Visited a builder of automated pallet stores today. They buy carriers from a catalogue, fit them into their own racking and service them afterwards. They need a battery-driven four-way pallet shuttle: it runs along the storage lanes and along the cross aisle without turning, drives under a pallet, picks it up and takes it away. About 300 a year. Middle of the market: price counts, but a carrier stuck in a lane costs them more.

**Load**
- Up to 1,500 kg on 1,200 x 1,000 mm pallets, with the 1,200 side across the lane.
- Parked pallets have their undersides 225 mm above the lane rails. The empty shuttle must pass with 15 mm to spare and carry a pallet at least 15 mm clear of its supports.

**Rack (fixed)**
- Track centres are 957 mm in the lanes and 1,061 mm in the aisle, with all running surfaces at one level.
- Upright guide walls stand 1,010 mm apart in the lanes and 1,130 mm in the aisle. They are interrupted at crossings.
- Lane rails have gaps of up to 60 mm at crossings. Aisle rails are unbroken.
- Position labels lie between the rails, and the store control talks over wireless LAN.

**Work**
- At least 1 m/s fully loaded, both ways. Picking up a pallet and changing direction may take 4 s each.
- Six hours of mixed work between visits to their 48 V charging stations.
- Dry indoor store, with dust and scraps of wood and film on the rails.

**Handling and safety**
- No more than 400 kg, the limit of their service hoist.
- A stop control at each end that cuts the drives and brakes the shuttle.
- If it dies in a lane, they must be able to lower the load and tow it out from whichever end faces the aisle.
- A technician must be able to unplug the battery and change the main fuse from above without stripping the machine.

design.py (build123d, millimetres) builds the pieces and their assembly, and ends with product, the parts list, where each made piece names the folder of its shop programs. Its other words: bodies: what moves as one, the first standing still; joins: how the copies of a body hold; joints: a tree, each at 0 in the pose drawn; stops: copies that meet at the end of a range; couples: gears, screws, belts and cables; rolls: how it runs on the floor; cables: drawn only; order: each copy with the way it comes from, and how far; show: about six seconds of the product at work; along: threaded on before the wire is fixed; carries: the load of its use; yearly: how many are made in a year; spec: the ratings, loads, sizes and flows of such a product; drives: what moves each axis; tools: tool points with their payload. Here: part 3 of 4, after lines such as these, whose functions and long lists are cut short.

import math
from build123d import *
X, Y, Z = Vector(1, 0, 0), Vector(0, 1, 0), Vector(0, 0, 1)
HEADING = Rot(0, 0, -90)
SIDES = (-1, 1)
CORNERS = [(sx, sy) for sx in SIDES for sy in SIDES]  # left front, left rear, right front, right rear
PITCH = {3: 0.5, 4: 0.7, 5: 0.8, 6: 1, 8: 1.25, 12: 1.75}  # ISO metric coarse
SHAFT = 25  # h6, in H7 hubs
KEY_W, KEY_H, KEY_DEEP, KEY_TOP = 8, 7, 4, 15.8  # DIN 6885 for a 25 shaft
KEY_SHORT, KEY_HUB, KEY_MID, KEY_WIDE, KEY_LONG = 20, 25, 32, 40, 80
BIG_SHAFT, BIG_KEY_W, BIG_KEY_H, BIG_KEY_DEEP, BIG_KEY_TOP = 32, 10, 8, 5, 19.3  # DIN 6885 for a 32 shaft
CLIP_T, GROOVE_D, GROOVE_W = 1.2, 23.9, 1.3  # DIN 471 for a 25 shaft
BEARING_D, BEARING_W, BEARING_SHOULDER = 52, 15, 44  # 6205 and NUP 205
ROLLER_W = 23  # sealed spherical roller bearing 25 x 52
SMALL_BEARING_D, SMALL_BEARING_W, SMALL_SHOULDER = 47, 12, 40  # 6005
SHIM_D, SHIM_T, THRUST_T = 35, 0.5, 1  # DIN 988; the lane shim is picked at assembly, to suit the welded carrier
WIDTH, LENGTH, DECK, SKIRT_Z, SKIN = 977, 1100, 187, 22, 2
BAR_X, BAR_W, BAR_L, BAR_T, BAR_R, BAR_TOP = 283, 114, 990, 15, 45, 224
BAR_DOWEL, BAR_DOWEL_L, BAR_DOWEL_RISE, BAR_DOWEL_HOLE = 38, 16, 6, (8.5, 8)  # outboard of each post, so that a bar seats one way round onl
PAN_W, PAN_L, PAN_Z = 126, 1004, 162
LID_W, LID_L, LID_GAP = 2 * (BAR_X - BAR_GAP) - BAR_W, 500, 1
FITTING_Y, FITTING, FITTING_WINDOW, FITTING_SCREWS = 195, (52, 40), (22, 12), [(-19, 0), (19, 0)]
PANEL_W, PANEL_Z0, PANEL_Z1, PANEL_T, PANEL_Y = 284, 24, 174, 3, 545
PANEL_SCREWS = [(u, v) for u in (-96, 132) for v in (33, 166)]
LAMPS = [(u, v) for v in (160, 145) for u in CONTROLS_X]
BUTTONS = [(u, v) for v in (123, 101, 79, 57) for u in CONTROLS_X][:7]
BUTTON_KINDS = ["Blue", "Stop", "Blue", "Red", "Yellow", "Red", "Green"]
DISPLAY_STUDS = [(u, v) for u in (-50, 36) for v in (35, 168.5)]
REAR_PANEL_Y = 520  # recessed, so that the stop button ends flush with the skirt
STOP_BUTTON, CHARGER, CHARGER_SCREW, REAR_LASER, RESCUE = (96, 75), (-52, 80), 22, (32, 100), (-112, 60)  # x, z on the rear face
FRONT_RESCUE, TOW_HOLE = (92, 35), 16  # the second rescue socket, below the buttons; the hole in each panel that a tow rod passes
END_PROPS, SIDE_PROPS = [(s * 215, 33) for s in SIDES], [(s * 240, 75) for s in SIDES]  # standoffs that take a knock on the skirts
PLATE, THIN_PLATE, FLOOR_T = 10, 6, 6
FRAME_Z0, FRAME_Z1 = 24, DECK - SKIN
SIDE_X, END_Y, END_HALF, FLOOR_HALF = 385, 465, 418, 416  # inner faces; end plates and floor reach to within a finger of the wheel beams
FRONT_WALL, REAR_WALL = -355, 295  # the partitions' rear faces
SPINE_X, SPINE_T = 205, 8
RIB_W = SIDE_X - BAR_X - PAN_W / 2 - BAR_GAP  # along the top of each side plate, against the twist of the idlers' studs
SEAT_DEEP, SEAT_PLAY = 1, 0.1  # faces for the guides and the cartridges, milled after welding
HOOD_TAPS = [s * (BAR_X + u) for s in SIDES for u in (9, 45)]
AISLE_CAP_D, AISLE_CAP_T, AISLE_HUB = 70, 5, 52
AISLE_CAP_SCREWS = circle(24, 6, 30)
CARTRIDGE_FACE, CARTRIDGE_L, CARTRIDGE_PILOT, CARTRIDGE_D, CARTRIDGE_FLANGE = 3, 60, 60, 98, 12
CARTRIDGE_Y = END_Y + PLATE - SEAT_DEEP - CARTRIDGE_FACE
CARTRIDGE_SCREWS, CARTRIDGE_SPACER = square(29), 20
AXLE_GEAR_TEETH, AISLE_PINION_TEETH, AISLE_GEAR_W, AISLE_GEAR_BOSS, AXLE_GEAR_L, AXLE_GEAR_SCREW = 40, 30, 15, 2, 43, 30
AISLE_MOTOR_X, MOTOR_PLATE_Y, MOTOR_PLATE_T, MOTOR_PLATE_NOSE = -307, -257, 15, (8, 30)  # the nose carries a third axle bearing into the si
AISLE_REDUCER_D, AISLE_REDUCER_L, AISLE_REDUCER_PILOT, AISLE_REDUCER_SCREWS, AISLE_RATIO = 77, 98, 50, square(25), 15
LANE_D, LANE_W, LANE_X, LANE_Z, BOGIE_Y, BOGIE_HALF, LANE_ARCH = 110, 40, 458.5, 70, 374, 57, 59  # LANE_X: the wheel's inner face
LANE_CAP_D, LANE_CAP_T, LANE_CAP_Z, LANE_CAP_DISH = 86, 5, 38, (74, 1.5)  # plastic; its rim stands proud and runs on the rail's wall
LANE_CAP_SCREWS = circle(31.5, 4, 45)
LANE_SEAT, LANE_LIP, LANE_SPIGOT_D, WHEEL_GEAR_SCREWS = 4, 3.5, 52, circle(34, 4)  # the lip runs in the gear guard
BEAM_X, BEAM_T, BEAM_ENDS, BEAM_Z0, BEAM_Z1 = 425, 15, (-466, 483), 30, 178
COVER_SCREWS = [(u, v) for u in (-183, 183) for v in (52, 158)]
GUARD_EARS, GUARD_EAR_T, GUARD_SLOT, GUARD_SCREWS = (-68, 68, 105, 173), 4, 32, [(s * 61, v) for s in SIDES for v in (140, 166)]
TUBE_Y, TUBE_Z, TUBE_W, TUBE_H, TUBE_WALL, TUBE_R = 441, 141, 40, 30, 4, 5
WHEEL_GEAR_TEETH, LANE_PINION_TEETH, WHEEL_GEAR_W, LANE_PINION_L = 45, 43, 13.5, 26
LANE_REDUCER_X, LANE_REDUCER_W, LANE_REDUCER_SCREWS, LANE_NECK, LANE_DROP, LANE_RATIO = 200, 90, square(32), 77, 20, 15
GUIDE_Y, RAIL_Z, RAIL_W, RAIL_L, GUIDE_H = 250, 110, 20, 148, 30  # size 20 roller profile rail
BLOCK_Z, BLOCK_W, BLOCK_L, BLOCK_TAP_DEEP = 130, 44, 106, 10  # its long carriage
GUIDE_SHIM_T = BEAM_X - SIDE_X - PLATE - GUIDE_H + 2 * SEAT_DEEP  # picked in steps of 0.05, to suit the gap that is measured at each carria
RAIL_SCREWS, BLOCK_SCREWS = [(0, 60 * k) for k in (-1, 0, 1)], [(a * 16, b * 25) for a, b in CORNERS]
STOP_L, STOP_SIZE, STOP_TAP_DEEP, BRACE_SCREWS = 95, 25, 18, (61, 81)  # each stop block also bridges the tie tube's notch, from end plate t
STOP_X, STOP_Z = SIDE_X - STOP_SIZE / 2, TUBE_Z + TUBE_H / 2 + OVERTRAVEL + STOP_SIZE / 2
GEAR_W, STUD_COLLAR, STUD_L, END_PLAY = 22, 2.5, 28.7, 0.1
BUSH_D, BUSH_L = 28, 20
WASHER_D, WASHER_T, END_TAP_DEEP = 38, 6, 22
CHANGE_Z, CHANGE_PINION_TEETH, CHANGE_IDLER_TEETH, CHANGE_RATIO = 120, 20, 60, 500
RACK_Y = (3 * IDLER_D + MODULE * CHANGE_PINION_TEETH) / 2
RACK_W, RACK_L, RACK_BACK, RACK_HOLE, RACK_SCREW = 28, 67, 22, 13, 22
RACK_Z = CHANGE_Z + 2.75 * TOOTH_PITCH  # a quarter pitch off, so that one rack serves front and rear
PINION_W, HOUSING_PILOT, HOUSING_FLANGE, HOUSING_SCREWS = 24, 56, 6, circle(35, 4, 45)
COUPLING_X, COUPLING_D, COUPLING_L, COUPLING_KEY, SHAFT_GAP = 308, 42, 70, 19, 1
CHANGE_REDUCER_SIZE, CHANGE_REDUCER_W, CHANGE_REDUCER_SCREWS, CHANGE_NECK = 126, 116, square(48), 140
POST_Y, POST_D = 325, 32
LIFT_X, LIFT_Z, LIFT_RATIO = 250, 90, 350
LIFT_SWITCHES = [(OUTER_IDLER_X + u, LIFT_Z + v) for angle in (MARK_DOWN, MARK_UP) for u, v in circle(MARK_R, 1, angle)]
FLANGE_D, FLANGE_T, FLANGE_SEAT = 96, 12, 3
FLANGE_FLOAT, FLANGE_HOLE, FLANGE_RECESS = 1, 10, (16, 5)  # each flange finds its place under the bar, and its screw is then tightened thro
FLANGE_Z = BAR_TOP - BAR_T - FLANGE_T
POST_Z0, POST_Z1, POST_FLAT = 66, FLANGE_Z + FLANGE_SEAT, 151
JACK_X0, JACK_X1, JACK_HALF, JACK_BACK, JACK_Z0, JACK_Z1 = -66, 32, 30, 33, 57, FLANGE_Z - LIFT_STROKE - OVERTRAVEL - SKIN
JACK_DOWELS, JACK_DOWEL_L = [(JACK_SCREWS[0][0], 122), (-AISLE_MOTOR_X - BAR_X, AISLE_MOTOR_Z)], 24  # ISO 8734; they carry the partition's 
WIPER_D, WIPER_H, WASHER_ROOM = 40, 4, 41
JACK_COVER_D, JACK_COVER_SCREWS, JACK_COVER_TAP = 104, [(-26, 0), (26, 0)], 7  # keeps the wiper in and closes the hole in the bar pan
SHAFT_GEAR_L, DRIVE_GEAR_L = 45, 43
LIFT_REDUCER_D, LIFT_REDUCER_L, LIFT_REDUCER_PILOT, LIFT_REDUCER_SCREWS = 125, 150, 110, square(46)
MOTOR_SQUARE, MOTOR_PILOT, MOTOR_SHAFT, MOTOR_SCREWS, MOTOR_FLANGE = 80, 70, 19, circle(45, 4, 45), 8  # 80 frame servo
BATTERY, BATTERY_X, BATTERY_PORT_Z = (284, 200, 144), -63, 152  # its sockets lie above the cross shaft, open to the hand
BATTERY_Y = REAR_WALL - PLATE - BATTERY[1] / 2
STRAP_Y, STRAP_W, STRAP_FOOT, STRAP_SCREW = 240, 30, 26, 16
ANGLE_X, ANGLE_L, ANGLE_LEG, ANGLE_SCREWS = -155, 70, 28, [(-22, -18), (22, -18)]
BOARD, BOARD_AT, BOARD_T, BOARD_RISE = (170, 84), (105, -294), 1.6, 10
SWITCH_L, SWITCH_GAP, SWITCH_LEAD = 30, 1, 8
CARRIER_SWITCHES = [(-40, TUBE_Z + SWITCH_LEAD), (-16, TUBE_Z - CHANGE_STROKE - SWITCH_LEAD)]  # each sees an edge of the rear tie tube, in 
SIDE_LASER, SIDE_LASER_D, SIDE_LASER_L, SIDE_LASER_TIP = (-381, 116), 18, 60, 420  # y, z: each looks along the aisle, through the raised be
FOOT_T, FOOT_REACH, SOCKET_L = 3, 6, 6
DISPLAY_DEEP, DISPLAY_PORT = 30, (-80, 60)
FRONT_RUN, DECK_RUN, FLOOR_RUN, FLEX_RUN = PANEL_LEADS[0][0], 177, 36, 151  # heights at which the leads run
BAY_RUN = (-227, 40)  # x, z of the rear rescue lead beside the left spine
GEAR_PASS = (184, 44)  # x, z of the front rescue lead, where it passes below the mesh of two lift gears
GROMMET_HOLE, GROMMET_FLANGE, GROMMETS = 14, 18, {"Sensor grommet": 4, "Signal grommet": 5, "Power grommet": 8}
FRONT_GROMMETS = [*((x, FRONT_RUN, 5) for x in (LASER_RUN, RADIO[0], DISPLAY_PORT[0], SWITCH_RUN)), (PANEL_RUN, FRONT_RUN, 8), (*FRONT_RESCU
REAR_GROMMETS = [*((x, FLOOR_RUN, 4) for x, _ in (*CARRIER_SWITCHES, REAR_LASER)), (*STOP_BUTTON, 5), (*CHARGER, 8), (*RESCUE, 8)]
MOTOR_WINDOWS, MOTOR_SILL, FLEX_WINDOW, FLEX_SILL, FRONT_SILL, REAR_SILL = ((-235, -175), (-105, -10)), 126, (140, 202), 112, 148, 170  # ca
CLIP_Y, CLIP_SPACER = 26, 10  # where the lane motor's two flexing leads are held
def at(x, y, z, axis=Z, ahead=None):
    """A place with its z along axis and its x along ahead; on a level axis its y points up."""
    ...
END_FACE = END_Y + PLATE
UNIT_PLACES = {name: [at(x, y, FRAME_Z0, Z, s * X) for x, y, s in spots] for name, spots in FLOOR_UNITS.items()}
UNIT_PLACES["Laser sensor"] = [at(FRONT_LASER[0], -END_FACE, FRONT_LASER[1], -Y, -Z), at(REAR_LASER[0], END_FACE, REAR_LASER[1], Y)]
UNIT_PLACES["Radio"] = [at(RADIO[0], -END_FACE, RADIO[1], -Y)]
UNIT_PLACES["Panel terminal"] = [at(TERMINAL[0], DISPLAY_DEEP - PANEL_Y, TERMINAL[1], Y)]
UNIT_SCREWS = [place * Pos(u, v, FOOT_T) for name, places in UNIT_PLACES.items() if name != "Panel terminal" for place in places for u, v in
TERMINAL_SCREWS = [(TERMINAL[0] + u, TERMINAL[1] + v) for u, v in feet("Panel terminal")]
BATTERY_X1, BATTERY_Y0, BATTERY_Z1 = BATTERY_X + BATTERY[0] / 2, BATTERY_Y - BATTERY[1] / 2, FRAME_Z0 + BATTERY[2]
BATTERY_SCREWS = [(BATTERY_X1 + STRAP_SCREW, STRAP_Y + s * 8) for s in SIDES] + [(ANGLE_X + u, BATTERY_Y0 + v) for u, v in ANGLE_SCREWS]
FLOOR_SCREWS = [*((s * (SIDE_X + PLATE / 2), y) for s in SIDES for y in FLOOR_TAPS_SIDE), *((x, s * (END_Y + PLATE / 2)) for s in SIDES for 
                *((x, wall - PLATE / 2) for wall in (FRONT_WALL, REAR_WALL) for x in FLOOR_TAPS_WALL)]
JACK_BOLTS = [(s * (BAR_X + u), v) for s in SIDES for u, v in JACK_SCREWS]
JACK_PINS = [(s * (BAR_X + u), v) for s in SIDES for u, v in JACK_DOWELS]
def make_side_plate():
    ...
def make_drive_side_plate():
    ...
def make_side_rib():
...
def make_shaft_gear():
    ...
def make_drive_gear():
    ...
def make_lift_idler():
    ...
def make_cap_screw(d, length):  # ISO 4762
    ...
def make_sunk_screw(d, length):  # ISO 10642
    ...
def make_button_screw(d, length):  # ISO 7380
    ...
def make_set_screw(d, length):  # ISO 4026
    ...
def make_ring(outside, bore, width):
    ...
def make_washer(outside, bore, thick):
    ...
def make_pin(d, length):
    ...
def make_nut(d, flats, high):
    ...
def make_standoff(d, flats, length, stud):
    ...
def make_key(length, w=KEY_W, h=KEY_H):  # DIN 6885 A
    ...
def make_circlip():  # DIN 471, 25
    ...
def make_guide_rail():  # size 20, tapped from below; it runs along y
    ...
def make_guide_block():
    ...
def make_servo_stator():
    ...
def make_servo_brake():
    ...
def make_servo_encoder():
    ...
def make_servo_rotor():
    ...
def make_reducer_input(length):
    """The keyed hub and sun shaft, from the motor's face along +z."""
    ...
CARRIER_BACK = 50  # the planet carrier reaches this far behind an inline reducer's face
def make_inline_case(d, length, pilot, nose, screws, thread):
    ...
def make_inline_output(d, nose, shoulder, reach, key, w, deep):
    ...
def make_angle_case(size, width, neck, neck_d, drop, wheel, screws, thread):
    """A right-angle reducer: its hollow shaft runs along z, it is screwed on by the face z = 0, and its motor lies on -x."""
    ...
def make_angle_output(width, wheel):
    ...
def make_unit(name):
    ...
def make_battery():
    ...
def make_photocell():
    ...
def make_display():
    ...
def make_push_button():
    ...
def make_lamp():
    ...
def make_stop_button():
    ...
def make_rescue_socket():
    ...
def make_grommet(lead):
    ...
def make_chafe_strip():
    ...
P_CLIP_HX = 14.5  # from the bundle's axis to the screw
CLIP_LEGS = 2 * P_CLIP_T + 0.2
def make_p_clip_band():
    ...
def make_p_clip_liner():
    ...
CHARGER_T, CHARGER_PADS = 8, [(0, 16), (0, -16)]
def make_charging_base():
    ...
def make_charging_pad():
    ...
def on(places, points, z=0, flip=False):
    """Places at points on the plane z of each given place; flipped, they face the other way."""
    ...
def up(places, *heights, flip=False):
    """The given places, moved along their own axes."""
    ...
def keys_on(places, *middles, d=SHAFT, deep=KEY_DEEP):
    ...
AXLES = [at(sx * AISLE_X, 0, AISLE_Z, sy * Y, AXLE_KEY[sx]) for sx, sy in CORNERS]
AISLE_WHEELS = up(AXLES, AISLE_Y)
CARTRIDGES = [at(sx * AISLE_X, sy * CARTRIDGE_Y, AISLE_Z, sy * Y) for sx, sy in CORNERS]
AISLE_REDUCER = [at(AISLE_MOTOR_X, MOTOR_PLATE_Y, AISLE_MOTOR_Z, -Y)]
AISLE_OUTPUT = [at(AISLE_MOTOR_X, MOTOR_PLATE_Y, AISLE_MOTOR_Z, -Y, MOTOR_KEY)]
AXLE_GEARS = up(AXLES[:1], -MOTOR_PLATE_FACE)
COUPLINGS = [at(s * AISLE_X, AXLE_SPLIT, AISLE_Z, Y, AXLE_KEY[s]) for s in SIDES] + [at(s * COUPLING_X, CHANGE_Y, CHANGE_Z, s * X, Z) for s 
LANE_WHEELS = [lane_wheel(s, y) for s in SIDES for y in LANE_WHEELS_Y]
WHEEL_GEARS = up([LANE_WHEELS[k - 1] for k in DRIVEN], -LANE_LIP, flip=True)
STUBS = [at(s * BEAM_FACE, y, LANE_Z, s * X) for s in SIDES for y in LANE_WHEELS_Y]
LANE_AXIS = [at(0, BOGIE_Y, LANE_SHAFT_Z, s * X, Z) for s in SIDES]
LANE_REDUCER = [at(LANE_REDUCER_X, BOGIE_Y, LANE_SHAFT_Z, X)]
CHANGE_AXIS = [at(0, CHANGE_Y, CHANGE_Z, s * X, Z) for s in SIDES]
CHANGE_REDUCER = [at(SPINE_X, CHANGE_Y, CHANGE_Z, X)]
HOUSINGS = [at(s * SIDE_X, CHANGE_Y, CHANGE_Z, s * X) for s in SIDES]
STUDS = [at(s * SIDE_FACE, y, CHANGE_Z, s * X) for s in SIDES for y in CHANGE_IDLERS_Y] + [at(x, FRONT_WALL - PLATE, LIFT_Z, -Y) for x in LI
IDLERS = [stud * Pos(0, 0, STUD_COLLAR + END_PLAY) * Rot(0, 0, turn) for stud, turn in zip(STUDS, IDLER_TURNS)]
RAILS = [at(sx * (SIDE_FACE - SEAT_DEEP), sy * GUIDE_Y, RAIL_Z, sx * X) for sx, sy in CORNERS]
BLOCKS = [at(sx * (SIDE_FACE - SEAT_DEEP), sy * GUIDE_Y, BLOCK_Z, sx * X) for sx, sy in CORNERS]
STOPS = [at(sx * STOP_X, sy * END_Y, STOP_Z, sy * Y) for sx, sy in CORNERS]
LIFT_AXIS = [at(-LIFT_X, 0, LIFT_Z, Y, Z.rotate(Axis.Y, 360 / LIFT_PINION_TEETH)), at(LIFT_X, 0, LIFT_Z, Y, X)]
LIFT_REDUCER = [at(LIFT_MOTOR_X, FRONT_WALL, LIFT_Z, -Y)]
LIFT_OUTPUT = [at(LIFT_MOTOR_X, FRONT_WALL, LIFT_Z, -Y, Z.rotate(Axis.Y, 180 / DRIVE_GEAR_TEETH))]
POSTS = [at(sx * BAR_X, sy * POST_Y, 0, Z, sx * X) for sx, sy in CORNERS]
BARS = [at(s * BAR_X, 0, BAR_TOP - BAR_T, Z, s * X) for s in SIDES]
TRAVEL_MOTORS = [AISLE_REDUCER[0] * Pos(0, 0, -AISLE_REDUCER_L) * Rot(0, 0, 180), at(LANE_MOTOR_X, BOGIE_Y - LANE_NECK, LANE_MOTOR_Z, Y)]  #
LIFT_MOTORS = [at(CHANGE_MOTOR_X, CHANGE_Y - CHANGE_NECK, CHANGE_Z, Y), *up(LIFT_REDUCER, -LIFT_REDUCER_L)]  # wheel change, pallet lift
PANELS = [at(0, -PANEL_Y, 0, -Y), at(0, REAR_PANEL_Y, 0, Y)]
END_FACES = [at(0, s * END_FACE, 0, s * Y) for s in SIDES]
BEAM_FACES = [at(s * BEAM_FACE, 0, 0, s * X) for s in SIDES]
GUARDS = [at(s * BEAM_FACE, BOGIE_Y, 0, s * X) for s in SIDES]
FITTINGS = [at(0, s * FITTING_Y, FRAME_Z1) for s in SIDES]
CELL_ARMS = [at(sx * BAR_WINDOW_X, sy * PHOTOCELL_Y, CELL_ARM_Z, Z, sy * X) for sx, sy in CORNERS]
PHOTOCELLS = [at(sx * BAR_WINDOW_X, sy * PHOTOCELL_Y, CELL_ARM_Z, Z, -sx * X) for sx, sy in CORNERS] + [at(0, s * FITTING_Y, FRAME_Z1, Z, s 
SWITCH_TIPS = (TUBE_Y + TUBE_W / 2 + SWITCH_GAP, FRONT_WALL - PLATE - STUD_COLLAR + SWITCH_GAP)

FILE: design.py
SWITCHES = [at(x, tip, z, Y) for tip, points in zip(SWITCH_TIPS, (CARRIER_SWITCHES, LIFT_SWITCHES)) for x, z in points]
CABLE_CLIP = [at(SPINE_X + SPINE_T + CLIP_SPACER, CLIP_Y, FLEX_RUN, X, -Z)]
PASSAGES = [("Front plate-1", at(x, -END_Y, z, Y), d) for x, z, d in FRONT_GROMMETS] + [("Rear plate-1", at(x, END_Y, z, -Y), d) for x, z, d in REAR_GROMMETS]
PASSAGES += [("Rear partition-1", at(BAY_RUN[0], REAR_WALL, BAY_RUN[1], Y), 8), ("Front partition-1", at(GEAR_PASS[0], FRONT_WALL, GEAR_PASS[1], Y), 8)]
SILLS = [(f"Spine-{k}", at(SIDES[k - 1] * (SPINE_X + SPINE_T / 2), y, z, Z, Y))
         for k, y, z in ((1, -75, MOTOR_SILL), (2, sum(MOTOR_WINDOWS[0]) / 2, MOTOR_SILL), (2, sum(FLEX_WINDOW) / 2, FLEX_SILL))]
SILLS += [("Front partition-1", at(x, FRONT_WALL - PLATE / 2, FRONT_SILL)) for x in (54, 102, 150)] + [("Rear partition-1", at(x, REAR_WALL - PLATE / 2, REAR_SILL)) for x in (-56, 4, 64)]
CONTROLS = on(PANELS[:1], BUTTONS, PANEL_T)
REAR_STOP, CHARGING, RESCUE_SOCKET = ([at(x, REAR_PANEL_Y + PANEL_T, z, Y)] for x, z in (STOP_BUTTON, CHARGER, RESCUE))
RESCUE_SOCKET += on(PANELS[:1], [FRONT_RESCUE], PANEL_T)
SIDE_LASERS = [at(s * SIDE_LASER_TIP, *SIDE_LASER, -s * X) for s in SIDES]
BOARD_Z = FRAME_Z0 + BOARD_RISE
END_WASHERS = (up(STUDS, -PLATE, flip=True) + up(STUBS, -BEAM_T, flip=True) + up(POSTS, POST_Z0, flip=True)
               + up(LIFT_OUTPUT, SHAFT_GEAR_FACE[0] + DRIVE_GEAR_L) + up(AISLE_OUTPUT, AISLE_PINION_FACE[1]))

PLACES = {
    # frame
    "Drive side plate": [at(-SIDE_X, 0, 0, -X)],
    "Side plate": [at(SIDE_X, 0, 0, X)],
    "Side rib": [at(s * (SIDE_X - RIB_W / 2), 0, FRAME_Z1 - SPINE_T) for s in SIDES],
    "Front plate": [at(0, -END_Y, 0, -Y)],
    "Rear plate": [at(0, END_Y, 0, Y)],
    "Front partition": [at(0, FRONT_WALL, 0, -Y)],
    "Rear partition": [at(0, REAR_WALL, 0, -Y)],
    "Spine": [at(-SPINE_X - SPINE_T, 0, 0, X), at(SPINE_X, 0, 0, X)],
    "Motor plate": [at(0, MOTOR_PLATE_Y, 0, -Y)],
    "Floor pan": [at(0, 0, FRAME_Z0 - FLOOR_T)],

    "Floor screw": [at(x, y, FRAME_Z0 - FLOOR_T, -Z) for x, y in FLOOR_SCREWS],
    "Stop block": STOPS,
    "Stop screw": up(STOPS, PLATE),
    "Brace screw": [at(sx * (SIDE_X - STOP_SIZE), sy * (END_Y - along), STOP_Z, -sx * X) for sx, sy in CORNERS for along in BRACE_SCREWS],
    # hood and bars
    "Hood": [at(0, 0, 0)],
    "Bar pan": [at(s * BAR_X, 0, 0, Z, s * X) for s in SIDES],
    "Hood screw": [at(x, s * (END_Y + PLATE / 2), PAN_Z + SKIN) for s in SIDES for x in HOOD_TAPS],
    "Lid ledge": [at(0, s * LID_L / 2, FRAME_Z1 - SKIN) for s in SIDES],
    "Deck lid": [at(0, 0, FRAME_Z1)],
    "Lid screw": [at(x, y, DECK) for x, y in LID_SCREWS],
    "End prop": on(END_FACES, END_PROPS),
    "Side prop": on(BEAM_FACES, SIDE_PROPS),
    "Fitting seat": up(FITTINGS, -PANEL_T),
    "Deck fitting": FITTINGS,
    "Lifting bar": BARS,
    "Bar screw": on(BARS, BAR_SCREWS, BAR_T),
    # aisle travel
    "Front axle": AXLES[0::2],
    "Rear axle": AXLES[1::2],
    "Cartridge": CARTRIDGES,
    "Cartridge screw": on(CARTRIDGES, CARTRIDGE_SCREWS, CARTRIDGE_FACE + CARTRIDGE_FLANGE),
    "Bearing spacer": up(CARTRIDGES, BEARING_W),
    "Axle bearing": CARTRIDGES,
    "Roller bearing": up(CARTRIDGES, BEARING_W + CARTRIDGE_SPACER),
    "Axle circlip": up(AXLES, CARTRIDGE_Y - CLIP_T, AXLE_GROOVES[1]),
    "Wheel key": keys_on(AXLES, WHEEL_KEY),
    "Axle key": [keys_on([axle], (FRONT_AXLE_KEYS, REAR_AXLE_KEYS)[k % 2][0][0])[0] for k, axle in enumerate(AXLES)],
    "Aisle core": AISLE_WHEELS,
    "Aisle tyre": AISLE_WHEELS,
    "Wear ring": up(AISLE_WHEELS, AISLE_HUB),
    "Aisle cap": up(AISLE_WHEELS, AISLE_HUB),
    "Axle end screw": up(AISLE_WHEELS, AISLE_HUB + AISLE_CAP_T),
    "Aisle cap screw": on(AISLE_WHEELS, AISLE_CAP_SCREWS, AISLE_HUB + AISLE_CAP_T),
    "Support bearing": up(AXLE_GEARS, -SMALL_BEARING_W),
    "Coupling": COUPLINGS,
    "Coupling screw": [c * at(KEY_TOP - 0.3 + 6, 0, s * COUPLING_KEY, X) for c in COUPLINGS for s in SIDES],
    "Axle gear": AXLE_GEARS,
    "Axle gear key": keys_on(AXLES[:1], AXLE_GEAR_KEY),
    "Axle gear screw": [AXLE_GEARS[0] * at(KEY_TOP - 0.3 + 6, 0, AXLE_GEAR_SCREW, X)],
    "Aisle pinion": AISLE_OUTPUT,
    "Aisle pinion key": keys_on(AISLE_OUTPUT, AISLE_PINION_KEY),
    "Aisle reducer case": AISLE_REDUCER,
    "Aisle reducer output": AISLE_OUTPUT,
    "Aisle reducer input": TRAVEL_MOTORS[:1],
    "Aisle reducer screw": on(AISLE_REDUCER, AISLE_REDUCER_SCREWS, MOTOR_PLATE_T),
    # wheel carrier and lane travel
    "Left beam": [at(-BEAM_X, 0, 0, -X)],
    "Right beam": [at(BEAM_X, 0, 0, X)],
    "Tie tube": [at(0, s * TUBE_Y, TUBE_Z) for s in SIDES],
    "Reducer bracket": [at(LANE_REDUCER_X, 0, 0, X)],
    "Beam cover": BEAM_FACES,
    "Gear guard": GUARDS,
    "Guard screw": on(GUARDS, GUARD_SCREWS, GUARD_EAR_T),
    "Cover screw": on(BEAM_FACES, COVER_SCREWS, SKIN),
    "Guard pin": on(GUARDS, [(0, LANE_Z)], -BEAM_T),
    "Guide rail": RAILS,
    "Guide block": BLOCKS,
    "Guide shim": up(BLOCKS, GUIDE_H),
    "Rail screw": on(RAILS, RAIL_SCREWS, SEAT_DEEP - PLATE, flip=True),
    "Block screw": on(BLOCKS, BLOCK_SCREWS, GUIDE_H + GUIDE_SHIM_T + BEAM_T - SEAT_DEEP),
    "Stub axle": STUBS,
    "Wheel bearing": up(LANE_WHEELS, LANE_SEAT, LANE_SEAT + BEARING_W),
    "Wheel circlip": up(STUBS, STUB_GROOVE),
    "Lane core": LANE_WHEELS,
    "Lane tyre": LANE_WHEELS,
    "Lane cap": up(LANE_WHEELS, LANE_CAP_Z),
    "Lane cap screw": on(LANE_WHEELS, LANE_CAP_SCREWS, LANE_CAP_Z + LANE_CAP_FLOOR),
    "Wheel gear": WHEEL_GEARS,
    "Wheel gear screw": on(WHEEL_GEARS, WHEEL_GEAR_SCREWS, WHEEL_GEAR_W),
    "Lane shaft": LANE_AXIS[1:],
    "Lane pinion": up(LANE_AXIS, BEAM_FACE),
    "Lane pinion key": keys_on(LANE_AXIS, LANE_PINION_KEY),
    "Lane shim": up(LANE_AXIS, LANE_CLIP - SHIM_T),
    "Lane circlip": up(LANE_AXIS, LANE_CLIP),
    "Shaft bearing": up(LANE_AXIS, BEAM_FACE - SMALL_BEARING_W) + up(CHANGE_AXIS, SIDE_FACE - SMALL_BEARING_W),
    "Reducer key": keys_on(LANE_AXIS[1:], LANE_MOTOR_X) + keys_on(CHANGE_AXIS[1:], CHANGE_MOTOR_X),
    "Lane reducer case": LANE_REDUCER,
    "Lane reducer output": up(LANE_AXIS[1:], LANE_REDUCER_X),
    "Lane reducer input": TRAVEL_MOTORS[1:],
    "Lane reducer screw": on(LANE_REDUCER, LANE_REDUCER_SCREWS, THIN_PLATE),
    # wheel change
    "Gear stud": STUDS,
    "Idler bush": up(IDLERS, (GEAR_W - BUSH_L) / 2),
    "Idler shim": up(STUDS, STUD_GROOVE - THRUST_T),
    "Idler circlip": up(STUDS, STUD_GROOVE),
    "End washer": END_WASHERS,
    "End screw": up(END_WASHERS, WASHER_T),
    "Change idler": IDLERS[:6],
    "Rack": [at(sx * (BEAM_X - RACK_W / 2), sy * RACK_Y, RACK_Z, -sy * Z) for sx, sy in CORNERS],
    "Rack screw": [at(s * BEAM_FACE, y, z, s * X) for s in SIDES for y, z in BEAM_RACK_HOLES],
    "Rack dowel": [at(sx * (BEAM_X - BEAM_T), sy * (RACK_Y + RACK_HOLE), RACK_Z, sx * X) for sx, sy in CORNERS],
    "Pinion shaft": CHANGE_AXIS,
    "Pinion circlip": up(CHANGE_AXIS, SIDE_FACE - SMALL_BEARING_W - CLIP_T),
    "Pinion housing": HOUSINGS,
    "Housing screw": on(HOUSINGS, HOUSING_SCREWS, -HOUSING_FLANGE, flip=True),
    "Cross shaft": CHANGE_AXIS[1:],
    "Coupling key": keys_on(CHANGE_AXIS, COUPLING_X - COUPLING_KEY, COUPLING_X + COUPLING_KEY),
    "Change reducer case": CHANGE_REDUCER,
    "Change reducer output": up(CHANGE_AXIS[1:], SPINE_X),
    "Change reducer input": LIFT_MOTORS[:1],
    "Change reducer screw": on(CHANGE_REDUCER, CHANGE_REDUCER_SCREWS, SPINE_T),
    # pallet lift
    "Left jack": [at(-BAR_X, s * POST_Y, 0) for s in SIDES],
    "Right jack": [at(BAR_X, s * POST_Y, 0) for s in SIDES],
    "Front jack screw": [at(x, FRONT_WALL - PLATE, z, -Y) for x, z in JACK_BOLTS],
    "Rear jack screw": [at(x, REAR_WALL - PLATE, z, -Y) for x, z in JACK_BOLTS],
    "Jack dowel": [at(x, wall - PLATE + JACK_DOWEL_L, z, -Y) for wall in (FRONT_WALL, REAR_WALL) for x, z in JACK_PINS],
    "Gear bearing": up(LIFT_AXIS, -POST_Y - JACK_HALF),
    "Jack bearing": up(LIFT_AXIS, PINION_HALF - POST_Y, POST_Y - JACK_HALF, POST_Y + PINION_HALF),
    "Post": POSTS,
    "Post wiper": up(POSTS, JACK_Z1 - WIPER_H),
    "Jack cover": up(POSTS, JACK_Z1),
    "Jack cover screw": on(POSTS, JACK_COVER_SCREWS, JACK_Z1 + SKIN),
    "Post flange": up(POSTS, FLANGE_Z),
    "Flange screw": up(POSTS, FLANGE_Z + FLANGE_T - FLANGE_RECESS[1]),
    "Bar dowel": on(POSTS, [(BAR_DOWEL, 0)], FLANGE_Z + FLANGE_T + BAR_DOWEL_RISE - BAR_DOWEL_L),
    "Lift shaft": LIFT_AXIS,
    "Lift pinion": up(LIFT_AXIS, -POST_Y, POST_Y),
    "Lift pinion key": keys_on(LIFT_AXIS, -POST_Y, POST_Y),
    "Lift circlip": up(LIFT_AXIS, *LIFT_CLIPS),
    "Shaft gear": up(LIFT_AXIS, FRONT_WALL, flip=True),
    "Shaft gear key": keys_on(LIFT_AXIS, LIFT_SHAFT_KEYS[0][0]),
    "Lift idler": IDLERS[6:],
    "Drive gear": up(LIFT_OUTPUT, SHAFT_GEAR_FACE[0]),
    "Drive gear key": keys_on(LIFT_OUTPUT, SHAFT_GEAR_FACE[0] + DRIVE_GEAR_L / 2 - 0.5, d=BIG_SHAFT, deep=BIG_KEY_DEEP),
    "Lift reducer case": LIFT_REDUCER,
    "Lift reducer output": LIFT_OUTPUT,
    "Lift reducer input": LIFT_MOTORS[1:],
    "Lift reducer screw": on(LIFT_REDUCER, LIFT_REDUCER_SCREWS, PLATE),
    # motors and electrics
    **{f"{kind} motor {part}": places for kind, places in (("Travel", TRAVEL_MOTORS), ("Lift", LIFT_MOTORS)) for part in ("stator", "rotor", "brake", "encoder")},
    "Motor screw": on(TRAVEL_MOTORS + LIFT_MOTORS, MOTOR_SCREWS, -MOTOR_FLANGE, flip=True),
    **UNIT_PLACES,
    "Unit screw": UNIT_SCREWS,
    "Terminal screw": on(PANELS[:1], TERMINAL_SCREWS, -DISPLAY_DEEP - FOOT_T, flip=True),
    "Side laser": SIDE_LASERS,
    "Laser nut": up(SIDE_LASERS, SIDE_LASER_TIP - SIDE_X),
    "Battery": [at(BATTERY_X, BATTERY_Y, FRAME_Z0)],
    "Battery strap": [at(0, STRAP_Y, 0)],
    "Battery angle": [at(ANGLE_X, BATTERY_Y0, FRAME_Z0)],
    "Battery screw": [at(x, y, FRAME_Z0 + SKIN) for x, y in BATTERY_SCREWS],
    "Control board": [at(*BOARD_AT, BOARD_Z)],
    "Board standoff": [at(x, y, FRAME_Z0) for x, y in BOARD_POSTS],
    "Board screw": [at(x, y, BOARD_Z + BOARD_T) for x, y in BOARD_POSTS],
    "Photocell": PHOTOCELLS,
    "Photocell screw": on(PHOTOCELLS[:4], CELL_SCREWS, SKIN),
    "Cell arm": CELL_ARMS,
    "Cell arm screw": on(CELL_ARMS, CELL_ARM_HOLES, SKIN),
    "Fitting screw": on(PHOTOCELLS[4:], CELL_SCREWS, SKIN) + on(FITTINGS, FITTING_SCREWS, SKIN),
    "Proximity switch": SWITCHES,
    "Switch nut": up(SWITCHES[:2], END_FACE - SWITCH_TIPS[0]) + up(SWITCHES[2:], FRONT_WALL - SWITCH_TIPS[1]),
    **{name: [place for _, place, d in PASSAGES if d == lead] for name, lead in GROMMETS.items()},
    "Chafe strip": [place for _, place in SILLS],
    "Clip band": CABLE_CLIP,
    "Clip liner": CABLE_CLIP,
    "Clip spacer": on(CABLE_CLIP, [(P_CLIP_HX, 0)], -CLIP_SPACER),
    "Clip washer": on(CABLE_CLIP, [(P_CLIP_HX, 0)], CLIP_LEGS),
    "Clip screw": on(CABLE_CLIP, [(P_CLIP_HX, 0)], CLIP_LEGS + 1),
    # panels
    "Control panel": PANELS[:1],
    "Rear panel": PANELS[1:],
    "Panel standoff": on(END_FACES[:1], PANEL_SCREWS),
    "Rear standoff": on(END_FACES[1:], PANEL_SCREWS),
    "Panel screw": on(PANELS, PANEL_SCREWS, PANEL_T),
    "Slot window": up(PANELS[:1], -SKIN),
    "Display": PANELS[:1],
    "Display stud": on(PANELS[:1], DISPLAY_STUDS, PANEL_T, flip=True),
    "Display nut": on(PANELS[:1], DISPLAY_STUDS, -SKIN, flip=True),
    **{f"{kind} button": [place for place, own in zip(CONTROLS, BUTTON_KINDS) if own == kind] for kind in dict.fromkeys(BUTTON_KINDS)},
    "Button nut": up(CONTROLS + REAR_STOP + RESCUE_SOCKET, -PANEL_T, flip=True),
    "Lamp": on(PANELS[:1], LAMPS, PANEL_T),
    "Lamp nut": on(PANELS[:1], LAMPS, 0, flip=True),
    "Emergency stop": REAR_STOP,
    "Rescue socket": RESCUE_SOCKET,
    "Charging base": CHARGING,
    "Plus pad": on(CHARGING, CHARGER_PADS[:1], CHARGER_T - SKIN),
    "Minus pad": on(CHARGING, CHARGER_PADS[1:], CHARGER_T - SKIN),
    "Charging screw": on(CHARGING, [(s * CHARGER_SCREW, 0) for s in SIDES], -PANEL_T, flip=True),
}
BEARINGS = {"Axle bearing": 6205, "Support bearing": 6005, "Wheel bearing": 6205, "Jack bearing": 6205, "Shaft bearing": 6005}
ROLLER_BEARINGS = {"Roller bearing": ("sealed spherical roller bearing 25 x 52 x 23, 49 kN, 44 kN static", 220),
                   "Gear bearing": ("cylindrical roller bearing NUP 205, 25 x 52 x 15, 32 kN, 27 kN static", 140)}
for bearing in (*BEARINGS, *ROLLER_BEARINGS):
    PLACES[f"{bearing} inner"] = PLACES[f"{bearing} outer"] = PLACES.pop(bearing)


def copies(name, piece):
    return [HEADING * place * piece for place in PLACES[name]]


if __name__ == "__main__":
    button_3x6, button_8x20, set_6x6, sunk_4x10, sunk_8x25 = make_button_screw(3, 6), make_button_screw(8, 20), make_set_screw(6, 6), make_sunk_screw(4, 10), make_sunk_screw(8, 25)
    cap_4x8, cap_6x16, cap_8x25, cap_8x35 = make_cap_screw(4, 8), make_cap_screw(6, 16), make_cap_screw(8, 25), make_cap_screw(8, 35)
    long_standoff, short_standoff, dowel = make_standoff(4, 7, PANEL_Y - END_FACE, 8), make_standoff(4, 7, REAR_PANEL_Y - END_FACE, 8), make_pin(8, 2 * BEAM_T)
    inner_6205, outer_6205 = make_ring(33.6, SHAFT, BEARING_W), make_ring(BEARING_D, 33.7, BEARING_W)
    inner_6005, outer_6005, wide_key = make_ring(32, SHAFT, SMALL_BEARING_W), make_ring(SMALL_BEARING_D, 32.1, SMALL_BEARING_W), make_key(KEY_WIDE)
    circlip, short_key, hub_key, mid_key, button = make_circlip(), make_key(KEY_SHORT), make_key(KEY_HUB), make_key(KEY_MID), make_push_button()
    stator, rotor, brake, encoder = make_servo_stator(), make_servo_rotor(), make_servo_brake(), make_servo_encoder()
    assembly = Compound(children=[
        *copies("Drive side plate", make_drive_side_plate()),  # Drive side plate
        *copies("Side plate", make_side_plate()),  # Side plate
        *copies("Side rib", make_side_rib()),  # Side rib
        *copies("Front plate", make_front_plate()),  # Front plate
        *copies("Rear plate", make_rear_plate()),  # Rear plate
        *copies("Front partition", make_front_partition()),  # Front partition
        *copies("Rear partition", make_rear_partition()),  # Rear partition
        *copies("Spine", make_spine()),  # Spine
        *copies("Motor plate", make_motor_plate()),  # Motor plate
        *copies("Floor pan", make_floor_pan()),  # Floor pan
        *copies("Floor screw", make_button_screw(6, 16)),  # Floor screw
        *copies("Stop block", make_stop_block()),  # Stop block
        *copies("Stop screw", cap_8x25),  # Stop screw
        *copies("Brace screw", cap_8x35),  # Brace screw
        *copies("Hood", make_hood()),  # Hood
        *copies("Bar pan", make_bar_pan()),  # Bar pan
        *copies("Hood screw", make_button_screw(6, 12)),  # Hood screw
        *copies("Lid ledge", make_lid_ledge()),  # Lid ledge
        *copies("Deck lid", make_deck_lid()),  # Deck lid
        *copies("Lid screw", make_sunk_screw(3, 8)),  # Lid screw
        *copies("End prop", long_standoff),  # End prop
        *copies("Side prop", short_standoff),  # Side prop
        *copies("Fitting seat", make_fitting_seat()),  # Fitting seat
        *copies("Deck fitting", make_deck_fitting()),  # Deck fitting
        *copies("Lifting bar", make_lifting_bar()),  # Lifting bar
        *copies("Bar screw", sunk_8x25),  # Bar screw
        *copies("Front axle", make_front_axle()),  # Front axle
        *copies("Rear axle", make_rear_axle()),  # Rear axle
        *copies("Cartridge", make_cartridge()),  # Cartridge
        *copies("Cartridge screw", make_cap_screw(8, 20)),  # Cartridge screw
        *copies("Bearing spacer", make_bearing_spacer()),  # Bearing spacer
        *copies("Axle bearing inner", inner_6205),  # Axle bearing inner
        *copies("Axle bearing outer", outer_6205),  # Axle bearing outer
        *copies("Roller bearing inner", make_ring(33.6, SHAFT, ROLLER_W)),  # Roller bearing inner
        *copies("Roller bearing outer", make_ring(BEARING_D, 33.7, ROLLER_W)),  # Roller bearing outer
        *copies("Axle circlip", circlip),  # Axle circlip
        *copies("Wheel key", short_key),  # Wheel key
        *copies("Axle key", mid_key),  # Axle key
        *copies("Aisle core", make_aisle_core()),  # Aisle core
        *copies("Aisle tyre", make_aisle_tyre()),  # Aisle tyre
        *copies("Wear ring", make_wear_ring()),  # Wear ring
        *copies("Aisle cap", make_aisle_cap()),  # Aisle cap
        *copies("Axle end screw", sunk_8x25),  # Axle end screw
        *copies("Aisle cap screw", make_sunk_screw(5, 12)),  # Aisle cap screw
        *copies("Support bearing inner", inner_6005),  # Support bearing inner
        *copies("Support bearing outer", outer_6005),  # Support bearing outer
        *copies("Coupling", make_coupling()),  # Coupling
        *copies("Coupling screw", set_6x6),  # Coupling screw
        *copies("Axle gear", make_axle_gear()),  # Axle gear
        *copies("Axle gear key", wide_key),  # Axle gear key
        *copies("Axle gear screw", set_6x6),  # Axle gear screw
        *copies("Aisle pinion", make_aisle_pinion()),  # Aisle pinion
        *copies("Aisle pinion key", hub_key),  # Aisle pinion key
        *copies("Aisle reducer case", make_inline_case(AISLE_REDUCER_D, AISLE_REDUCER_L, AISLE_REDUCER_PILOT, SHAFT, AISLE_REDUCER_SCREWS, 6)),  # Aisle reducer case
        *copies("Aisle reducer output", make_inline_output(AISLE_REDUCER_D, SHAFT, AISLE_SHOULDER, AISLE_NOSE, (AISLE_PINION_KEY, KEY_HUB), KEY_W, KEY_DEEP)),  # Aisle reducer output
        *copies("Aisle reducer input", make_reducer_input(AISLE_REDUCER_L - CARRIER_BACK - 0.1)),  # Aisle reducer input
        *copies("Aisle reducer screw", make_sunk_screw(6, 25)),  # Aisle reducer screw
        *copies("Left beam", make_left_beam()),  # Left beam
        *copies("Right beam", make_right_beam()),  # Right beam
        *copies("Tie tube", make_tie_tube()),  # Tie tube
        *copies("Reducer bracket", make_reducer_bracket()),  # Reducer bracket
        *copies("Beam cover", make_beam_cover()),  # Beam cover
        *copies("Gear guard", make_gear_guard()),  # Gear guard
        *copies("Guard screw", make_cap_screw(4, 12)),  # Guard screw
        *copies("Cover screw", cap_4x8),  # Cover screw
        *copies("Guard pin", dowel),  # Guard pin
        *copies("Guide rail", make_guide_rail()),  # Guide rail
        *copies("Guide block", make_guide_block()),  # Guide block
        *copies("Guide shim", make_guide_shim()),  # Guide shim
        *copies("Rail screw", make_cap_screw(6, 20)),  # Rail screw
        *copies("Block screw", make_cap_screw(5, 25)),  # Block screw
        *copies("Stub axle", make_stub_axle()),  # Stub axle
        *copies("Wheel bearing inner", inner_6205),  # Wheel bearing inner
        *copies("Wheel bearing outer", outer_6205),  # Wheel bearing outer
        *copies("Wheel circlip", circlip),  # Wheel circlip
        *copies("Lane core", make_lane_core()),  # Lane core
        *copies("Lane tyre", make_lane_tyre()),  # Lane tyre
        *copies("Lane cap", make_lane_cap()),  # Lane cap
        *copies("Lane cap screw", sunk_4x10),  # Lane cap screw
        *copies("Wheel gear", make_wheel_gear()),  # Wheel gear
        *copies("Wheel gear screw", make_sunk_screw(5, 25)),  # Wheel gear screw
        *copies("Lane shaft", make_lane_shaft()),  # Lane shaft
        *copies("Lane pinion", make_lane_pinion()),  # Lane pinion
        *copies("Lane pinion key", short_key),  # Lane pinion key
        *copies("Lane shim", make_washer(SHIM_D, SHAFT, SHIM_T)),  # Lane shim
        *copies("Lane circlip", circlip),  # Lane circlip
        *copies("Shaft bearing inner", inner_6005),  # Shaft bearing inner
        *copies("Shaft bearing outer", outer_6005),  # Shaft bearing outer
        *copies("Reducer key", make_key(KEY_LONG)),  # Reducer key

        *copies("Lane reducer case", make_angle_case(84, LANE_REDUCER_W, LANE_NECK, 76, LANE_DROP, 60, LANE_REDUCER_SCREWS, 6)),  # Lane reducer case
        *copies("Lane reducer output", make_angle_output(LANE_REDUCER_W, 60)),  # Lane reducer output
        *copies("Lane reducer input", make_reducer_input(LANE_NECK - 29.8)),  # Lane reducer input
        *copies("Lane reducer screw", cap_6x16),  # Lane reducer screw
        *copies("Gear stud", make_gear_stud()),  # Gear stud
        *copies("Idler bush", make_ring(BUSH_D, SHAFT, BUSH_L)),  # Idler bush
        *copies("Idler shim", make_washer(SHIM_D, SHAFT, THRUST_T)),  # Idler shim
        *copies("Idler circlip", circlip),  # Idler circlip
        *copies("End washer", make_end_washer()),  # End washer
        *copies("End screw", sunk_8x25),  # End screw
        *copies("Change idler", make_change_idler()),  # Change idler
        *copies("Rack", make_rack()),  # Rack
        *copies("Rack screw", cap_8x35),  # Rack screw
        *copies("Rack dowel", dowel),  # Rack dowel
        *copies("Pinion shaft", make_pinion_shaft()),  # Pinion shaft
        *copies("Pinion circlip", circlip),  # Pinion circlip
        *copies("Pinion housing", make_pinion_housing()),  # Pinion housing
        *copies("Housing screw", cap_6x16),  # Housing screw
        *copies("Cross shaft", make_cross_shaft()),  # Cross shaft
        *copies("Coupling key", mid_key),  # Coupling key
        *copies("Change reducer case", make_angle_case(CHANGE_REDUCER_SIZE, CHANGE_REDUCER_W, CHANGE_NECK, 104, 0, 92, CHANGE_REDUCER_SCREWS, 8)),  # Change reducer case
        *copies("Change reducer output", make_angle_output(CHANGE_REDUCER_W, 92)),  # Change reducer output
        *copies("Change reducer input", make_reducer_input(CHANGE_NECK - 46.1)),  # Change reducer input
        *copies("Change reducer screw", button_8x20),  # Change reducer screw
        *copies("Left jack", make_left_jack()),  # Left jack
        *copies("Right jack", make_right_jack()),  # Right jack
        *copies("Front jack screw", sunk_8x25),  # Front jack screw
        *copies("Rear jack screw", cap_8x25),  # Rear jack screw
        *copies("Jack dowel", make_pin(8, JACK_DOWEL_L)),  # Jack dowel
        *copies("Gear bearing inner", inner_6205),  # Gear bearing inner
        *copies("Gear bearing outer", outer_6205),  # Gear bearing outer
        *copies("Jack bearing inner", inner_6205),  # Jack bearing inner
        *copies("Jack bearing outer", outer_6205),  # Jack bearing outer
        *copies("Post", make_post()),  # Post
        *copies("Post wiper", make_ring(WIPER_D, POST_D, WIPER_H)),  # Post wiper
        *copies("Jack cover", make_jack_cover()),  # Jack cover
        *copies("Jack cover screw", make_sunk_screw(3, 8)),  # Jack cover screw
        *copies("Post flange", make_post_flange()),  # Post flange
        *copies("Flange screw", button_8x20),  # Flange screw
        *copies("Bar dowel", make_pin(8, BAR_DOWEL_L)),  # Bar dowel
        *copies("Lift shaft", make_lift_shaft()),  # Lift shaft
        *copies("Lift pinion", make_lift_pinion()),  # Lift pinion
        *copies("Lift pinion key", hub_key),  # Lift pinion key
        *copies("Lift circlip", circlip),  # Lift circlip
        *copies("Shaft gear", make_shaft_gear()),  # Shaft gear
        *copies("Shaft gear key", wide_key),  # Shaft gear key
        *copies("Lift idler", make_lift_idler()),  # Lift idler
        *copies("Drive gear", make_drive_gear()),  # Drive gear
        *copies("Drive gear key", make_key(KEY_WIDE, BIG_KEY_W, BIG_KEY_H)),  # Drive gear key
        *copies("Lift reducer case", make_inline_case(LIFT_REDUCER_D, LIFT_REDUCER_L, LIFT_REDUCER_PILOT, BIG_SHAFT, LIFT_REDUCER_SCREWS, 8)),  # Lift reducer case
        *copies("Lift reducer output", make_inline_output(LIFT_REDUCER_D, BIG_SHAFT, SHAFT_GEAR_FACE[0], LIFT_NOSE, (SHAFT_GEAR_FACE[0] + DRIVE_GEAR_L / 2 - 0.5, KEY_WIDE), BIG_KEY_W, BIG_KEY_DEEP)),  # Lift reducer output
        *copies("Lift reducer input", make_reducer_input(LIFT_REDUCER_L - CARRIER_BACK - 0.1)),  # Lift reducer input
        *copies("Lift reducer screw", cap_8x25),  # Lift reducer screw
        *copies("Travel motor stator", stator),  # Travel motor stator
        *copies("Travel motor rotor", rotor),  # Travel motor rotor
        *copies("Travel motor brake", brake),  # Travel motor brake
        *copies("Travel motor encoder", encoder),  # Travel motor encoder
        *copies("Lift motor stator", stator),  # Lift motor stator
        *copies("Lift motor rotor", rotor),  # Lift motor rotor
        *copies("Lift motor brake", brake),  # Lift motor brake
        *copies("Lift motor encoder", encoder),  # Lift motor encoder
        *copies("Motor screw", make_cap_screw(5, 16)),  # Motor screw
        *copies("Servo drive", make_unit("Servo drive")),  # Servo drive
        *copies("Fuse holder", make_unit("Fuse holder")),  # Fuse holder
        *copies("Contactor", make_unit("Contactor")),  # Contactor
        *copies("Distribution block", make_unit("Distribution block")),  # Distribution block
        *copies("Converter", make_unit("Converter")),  # Converter
        *copies("Safety relay", make_unit("Safety relay")),  # Safety relay
        *copies("Sensor box", make_unit("Sensor box")),  # Sensor box
        *copies("Code reader", make_unit("Code reader")),  # Code reader
        *copies("Laser sensor", make_unit("Laser sensor")),  # Laser sensor
        *copies("Radio", make_unit("Radio")),  # Radio
        *copies("Panel terminal", make_unit("Panel terminal")),  # Panel terminal
        *copies("Unit screw", cap_4x8),  # Unit screw
        *copies("Terminal screw", cap_4x8),  # Terminal screw
        *copies("Side laser", make_pin(SIDE_LASER_D, SIDE_LASER_L)),  # Side laser
        *copies("Laser nut", make_nut(SIDE_LASER_D, 24, 4)),  # Laser nut
        *copies("Battery", make_battery()),  # Battery
        *copies("Battery strap", make_battery_strap()),  # Battery strap
        *copies("Battery angle", make_battery_angle()),  # Battery angle
        *copies("Battery screw", cap_4x8),  # Battery screw
        *copies("Control board", make_control_board()),  # Control board
        *copies("Board standoff", make_standoff(3, 5.5, BOARD_RISE, 6)),  # Board standoff
        *copies("Board screw", button_3x6),  # Board screw
        *copies("Photocell", make_photocell()),  # Photocell
        *copies("Photocell screw", button_3x6),  # Photocell screw
        *copies("Cell arm", make_cell_arm()),  # Cell arm
        *copies("Cell arm screw", cap_4x8),  # Cell arm screw
        *copies("Fitting screw", make_sunk_screw(3, 6)),  # Fitting screw
        *copies("Proximity switch", make_pin(8, SWITCH_L)),  # Proximity switch
        *copies("Switch nut", make_nut(8, 13, 4)),  # Switch nut
        *copies("Sensor grommet", make_grommet(GROMMETS["Sensor grommet"])),  # Sensor grommet
        *copies("Signal grommet", make_grommet(GROMMETS["Signal grommet"])),  # Signal grommet
        *copies("Power grommet", make_grommet(GROMMETS["Power grommet"])),  # Power grommet
        *copies("Chafe strip", make_chafe_strip()),  # Chafe strip
        *copies("Clip band", make_p_clip_band()),  # Clip band
        *copies("Clip liner", make_p_clip_liner()),  # Clip liner
        *copies("Clip spacer", make_washer(10, 5.3, CLIP_SPACER)),  # Clip spacer
        *copies("Clip washer", make_washer(10, 5.3, 1)),  # Clip washer
        *copies("Clip screw", make_cap_screw(5, 20)),  # Clip screw
        *copies("Control panel", make_control_panel()),  # Control panel
        *copies("Rear panel", make_rear_panel()),  # Rear panel
        *copies("Panel standoff", long_standoff),  # Panel standoff
        *copies("Rear standoff", short_standoff),  # Rear standoff
        *copies("Panel screw", sunk_4x10),  # Panel screw
        *copies("Slot window", make_slot_window()),  # Slot window
        *copies("Display", make_display()),  # Display
        *copies("Display stud", make_pin(3, 10)),  # Display stud
        *copies("Display nut", make_nut(3, 5.5, 2.4)),  # Display nut
        *copies("Blue button", button),  # Blue button
        *copies("Stop button", button),  # Stop button
        *copies("Red button", button),  # Red button
        *copies("Yellow button", button),  # Yellow button
        *copies("Green button", button),  # Green button
        *copies("Button nut", make_nut(16, 18, 3)),  # Button nut
        *copies("Lamp", make_lamp()),  # Lamp
        *copies("Lamp nut", make_nut(8, 10, 2)),  # Lamp nut
        *copies("Emergency stop", make_stop_button()),  # Emergency stop
        *copies("Rescue socket", make_rescue_socket()),  # Rescue socket
        *copies("Charging base", make_charging_base()),  # Charging base
        *copies("Plus pad", make_charging_pad()),  # Plus pad
        *copies("Minus pad", make_charging_pad()),  # Minus pad
        *copies("Charging screw", make_cap_screw(4, 10)),  # Charging screw
    ])


# ---------------------------------------------------------------- the product
def named(name, *numbers):
    """The names of some copies of a piece, or of all."""
    return [f"{name}-{k}" for k in numbers or range(1, len(PLACES[name]) + 1)]


def share(part, parts, *names):
    """The copies that belong to one of several equal sub-assemblies, counted from 1."""
    return [copy for name in names for each in [len(PLACES[name]) // parts] for copy in named(name)[(part - 1) * each:part * each]]


def every(*names):
    return share(1, 1, *names)


def xyz(vector):
    return [round(c, 3) + 0 for c in vector]


def world(vector):
    """A point or a direction of the layout, in the product's frame."""
    return xyz((HEADING * Pos(vector)).position)


def made(material, finish, *names, **more):
    return {name: {"folder": name.lower().replace(" ", "_"), "material": material, "finish": finish, **more} for name in names}


def bought(label, *names, **more):
    return {name: {"bought": label, **more} for name in names}


def thread(d, start, end, pitch=None, male=False):
    return {"male": male, "d": d, "pitch": pitch or PITCH[d], "from": xyz(start), "to": xyz(end)}


def threads(d, points, z0, z1, place=Location()):
    return [thread(d, (place * Pos(u, v, z0)).position, (place * Pos(u, v, z1)).position) for u, v in points]


def servo(kind, watts, grams):
    label = f"80 frame servo motor 48 V {watts} W at 3000 rpm, 3600 top, with 24 V spring brake and absolute encoder"
    shares = {"stator": (0.55, "black anodised aluminium"), "rotor": (0.22, "steel"), "brake": (0.17, "black anodised aluminium"), "encoder": (0.06, "black plastic")}
    return {f"{kind} motor {part}": {"bought": label, "grams": round(grams * part_of), "finish": finish} for part, (part_of, finish) in shares.items()}


def barrel_thread(d, pitch, z0, z1):
    return [thread(d, (0, 0, z0), (0, 0, z1), pitch, male=True)]


def nut_thread(d, pitch, high):
    return [thread(d, (0, 0, 0), (0, 0, high), pitch)]


def reducer(kind, label, grams, face, seat, end=()):
    return {f"{kind} reducer case": {"bought": label, "grams": round(0.8 * grams), "finish": "aluminium", "threads": face + threads(5, MOTOR_SCREWS, 0, -12, seat)},
            f"{kind} reducer output": {"bought": label, "grams": round(0.15 * grams), "finish": "steel", "threads": list(end)},
            f"{kind} reducer input": {"bought": label, "grams": 200, "finish": "steel"}}


S355, DC01, C45, ALLOY, CASE, STAINLESS = "structural steel S355", "steel DC01", "steel C45", "alloy steel 42CrMo4", "case-hardening steel 16MnCr5", "stainless steel 304"
RED, GREY, ALUMINIUM, ACETAL = "#f0263a paint", "dark grey paint", "aluminium 5052-H32", "acetal (POM)"
AXIS = [(0, 0)]
GUIDE = f"roller profile rail and carriage 20, long, tapped from below, {RAIL_L} long, 26.9 kN, 63 kN static, 840 N m in pitch"
# The 42CrMo4 is bought quenched and tempered. Screws are class 10.9 from M6 up, and all are set with medium thread locker.
# Gears, racks, posts and the two roller bearings in the front jacks run in grease; all other bearings and the reducers are sealed for life.
PIECES = {
    **made(S355, GREY, "Side plate", "Drive side plate", "Side rib", "Front plate", "Rear plate", "Front partition", "Rear partition", "Spine", "Motor plate",
           "Left beam", "Right beam", "Tie tube", "Reducer bracket"),
    **made(ALUMINIUM, "aluminium", "Floor pan"),
    **made(S355, RED, "Hood", "Bar pan", "Lid ledge", "Deck lid", "Fitting seat"),
    **made(DC01, GREY, "Beam cover"),
    **made("PA12", "dark grey plastic", "Gear guard"),
    **made(ACETAL, "#e4e6e8 plastic", "Wear ring", "Lane cap"),
    **made(DC01, "zinc steel", "Battery strap", "Battery angle", "Cell arm", "Jack cover"),
    **made(S355, "chrome", "Lifting bar"),
    **made(STAINLESS, "stainless steel", "Control panel", "Rear panel", "Deck fitting", "Guide shim"),
    **made("acrylic", "#15171c plastic", "Slot window"),
    **made("mild steel S235", "zinc steel", "Stop block"),
    **made(C45, "zinc steel", "Aisle core", "Aisle cap", "Lane core", "Post flange"),
    **made(C45, "blackened steel", "Cartridge", "Bearing spacer", "Pinion housing", "End washer"),
    **made(ALLOY, "blackened steel", "Coupling"),
    **made(ALLOY, "steel", "Front axle", "Rear axle", "Lane shaft", "Cross shaft", "Lift shaft", "Stub axle", "Gear stud", "Rack", "Post"),
    **made(CASE, "steel", "Axle gear", "Aisle pinion", "Wheel gear", "Lane pinion", "Pinion shaft", "Change idler", "Lift pinion", "Shaft gear", "Drive gear", "Lift idler"),
    **made("cast iron", "cast iron", "Left jack", "Right jack"),
    **made("TPU", "#e9e3d6 plastic", "Aisle tyre", "Lane tyre"),
    **made("FR4", "green plastic", "Control board"),
    **bought("ISO7380 M6x12", "Hood screw"),
    **bought("ISO7380 M6x16", "Floor screw"),
    **bought("ISO7380 M3x6", "Board screw", "Photocell screw"),
    **bought("ISO4762 M4x8", "Unit screw", "Battery screw", "Cover screw", "Cell arm screw", "Terminal screw"),
    **bought("ISO4762 M4x10", "Charging screw"),
    **bought("ISO4762 M4x12", "Guard screw"),
    **bought("ISO4762 M5x16", "Motor screw"),
    **bought("ISO4762 M5x20", "Clip screw"),
    **bought("ISO4762 M5x25", "Block screw"),
    **bought("ISO4762 M6x16", "Lane reducer screw", "Housing screw"),
    **bought("ISO4762 M6x20", "Rail screw"),
    **bought("ISO4762 M8x20", "Cartridge screw"),
    **bought("ISO7380 M8x20", "Change reducer screw", "Flange screw"),
    **bought("ISO4762 M8x25", "Rear jack screw", "Lift reducer screw", "Stop screw"),
    **bought("ISO4762 M8x35", "Brace screw", "Rack screw"),
    **bought("ISO10642 M3x6", "Fitting screw", finish="zinc steel"),
    **bought("ISO10642 M3x8", "Jack cover screw"),
    **bought("ISO10642 M3x8", "Lid screw", finish=RED),
    **bought("ISO10642 M4x10", "Lane cap screw", "Panel screw", finish="zinc steel"),
    **bought("ISO10642 M5x12", "Aisle cap screw", finish="zinc steel"),
    **bought("ISO10642 M5x25", "Wheel gear screw"),
    **bought("ISO10642 M6x25", "Aisle reducer screw"),
    **bought("ISO10642 M8x25", "Bar screw", "Axle end screw", "End screw", "Front jack screw", finish="zinc steel"),
    **bought("ISO4026 M6x6", "Coupling screw", "Axle gear screw"),
    **bought("ISO2338 8x16", "Bar dowel"),
    **bought("ISO2338 8x30", "Rack dowel", "Guard pin"),
    **bought("hardened dowel pin 8 m6 x 24, steel, ISO 8734", "Jack dowel", material="hardened steel, 60 HRC", finish="ground steel", grams=9.5),
    **bought("STUD M3x10", "Display stud"),
    **bought("ISO4032 M3", "Display nut"),
    **bought("ISO7089 M5", "Clip washer"),
    **bought("ISO4035 M8x1", "Switch nut"),
    **{f"{name} {ring}": {"bought": f"BEARING {size}"} for name, size in BEARINGS.items() for ring in ("inner", "outer")},
    **{f"{name} {ring}": {"bought": label, "finish": "steel", "grams": round(grams * part_of)} for name, (label, grams) in ROLLER_BEARINGS.items() for ring, part_of in (("inner", 0.3), ("outer", 0.7))},
    **bought("shaft circlip DIN 471 25 x 1.2, groove 23.9 x 1.3", "Axle circlip", "Wheel circlip", "Lane circlip", "Idler circlip", "Pinion circlip", "Lift circlip",
             material="spring steel", finish="blackened steel", grams=1.8, flexible=True),
    **bought("parallel key DIN6885 A 8 x 7 x 20, steel C45", "Wheel key", "Lane pinion key", material=C45, finish="steel"),
    **bought("parallel key DIN6885 A 8 x 7 x 25, steel C45", "Aisle pinion key", "Lift pinion key", material=C45, finish="steel"),
    **bought("parallel key DIN6885 A 8 x 7 x 32, steel C45", "Axle key", "Coupling key", material=C45, finish="steel"),
    **bought("parallel key DIN6885 A 8 x 7 x 40, steel C45", "Shaft gear key", "Axle gear key", material=C45, finish="steel"),
    **bought("parallel key DIN6885 A 8 x 7 x 80, steel C45", "Reducer key", material=C45, finish="steel"),
    **bought("parallel key DIN6885 A 10 x 8 x 40, steel C45", "Drive gear key", material=C45, finish="steel"),
    **bought("shim ring 25 x 35 x 0.5, steel, DIN 988", "Lane shim", finish="steel", grams=1.8),
    **bought("shim ring 25 x 35 x 1, steel, DIN 988", "Idler shim", finish="steel", grams=3.7),
    **bought("wrapped composite bush 25 x 28 x 20", "Idler bush", finish="bronze", grams=19),
    **bought("rod wiper 32 x 40 x 4, steel-cased polyurethane", "Post wiper", finish="black rubber", grams=6),
    **bought(GUIDE, "Guide rail", finish="steel", grams=400, threads=threads(6, RAIL_SCREWS, 0, 13)),
    **bought(GUIDE, "Guide block", finish="steel", grams=480, threads=threads(5, BLOCK_SCREWS, GUIDE_H, GUIDE_H - BLOCK_TAP_DEEP)),
    **servo("Travel", 1200, 4200),
    **servo("Lift", 750, 3600),
    **reducer("Aisle", f"planetary reducer 80 frame {AISLE_RATIO}:1, 120 N m, 190 N m peak, tapered roller bearings, 5.5 kN across its shaft", 3000, threads(6, AISLE_REDUCER_SCREWS, 0, -16), at(0, 0, -AISLE_REDUCER_L, -Z),
              threads(8, AXIS, AISLE_NOSE, AISLE_NOSE - END_TAP_DEEP - 2)),
    **reducer("Lane", f"hypoid reducer with 25 hollow bore {LANE_RATIO}:1, 100 N m", 3800, threads(6, LANE_REDUCER_SCREWS, 0, -16), at(-LANE_NECK, -LANE_DROP, -LANE_REDUCER_W / 2, -X)),
    **reducer("Change", f"right-angle planetary reducer with 25 hollow bore {CHANGE_RATIO}:1, 600 N m, 1,200 N m in a shock", 13000, threads(8, CHANGE_REDUCER_SCREWS, 0, -16), at(-CHANGE_NECK, 0, -CHANGE_REDUCER_W / 2, -X)),
    **reducer("Lift", f"planetary reducer {LIFT_REDUCER_D} frame {LIFT_RATIO}:1, 480 N m, 960 N m in a shock", 9500, threads(8, LIFT_REDUCER_SCREWS, 0, -16), at(0, 0, -LIFT_REDUCER_L, -Z), threads(8, AXIS, LIFT_NOSE, LIFT_NOSE - END_TAP_DEEP - 2)),
    **bought("twin-axis servo drive 48 V, 2 x 30 A, 75 A peak, CANopen, STO, brake outputs, auxiliary supply input", "Servo drive", finish="black anodised aluminium", grams=1300),
    **bought("fuse holder with 50 A 80 V DC slow fuse", "Fuse holder", finish="black plastic", grams=90),
    **bought("DC contactor 48 V 100 A, 24 V coil", "Contactor", finish="black plastic", grams=210),
    **bought("two-pole distribution block 125 A", "Distribution block", finish="grey plastic", grams=130),
    **bought("DC converter 48 V to 24 V 6 A 150 W", "Converter", finish="aluminium", grams=300),
    **bought("two-channel safety relay 24 V", "Safety relay", finish="yellow plastic", grams=190),
    **bought("sensor junction box, 7 M8 ports, 24 V", "Sensor box", finish="black plastic", grams=200),
    **bought("position code reader 24 V, RS-485", "Code reader", finish="blue plastic", grams=160),
    **bought("laser range sensor 24 V, RS-485", "Laser sensor", finish="black plastic", grams=110),
    **bought("laser distance sensor M18x1, 5 m, 24 V PNP", "Side laser", finish="nickel", grams=45, threads=barrel_thread(SIDE_LASER_D, 1, 0, SIDE_LASER_L - 10)),
    **bought("sensor fixing nut M18x1", "Laser nut", finish="nickel", grams=7, threads=nut_thread(SIDE_LASER_D, 1, 4)),
    **bought("wireless LAN client 2.4 and 5.8 GHz, 24 V, RS-485", "Radio", finish="black plastic", grams=120),
    **bought("terminal module, 24 ways, 24 V", "Panel terminal", finish="green plastic", grams=120),
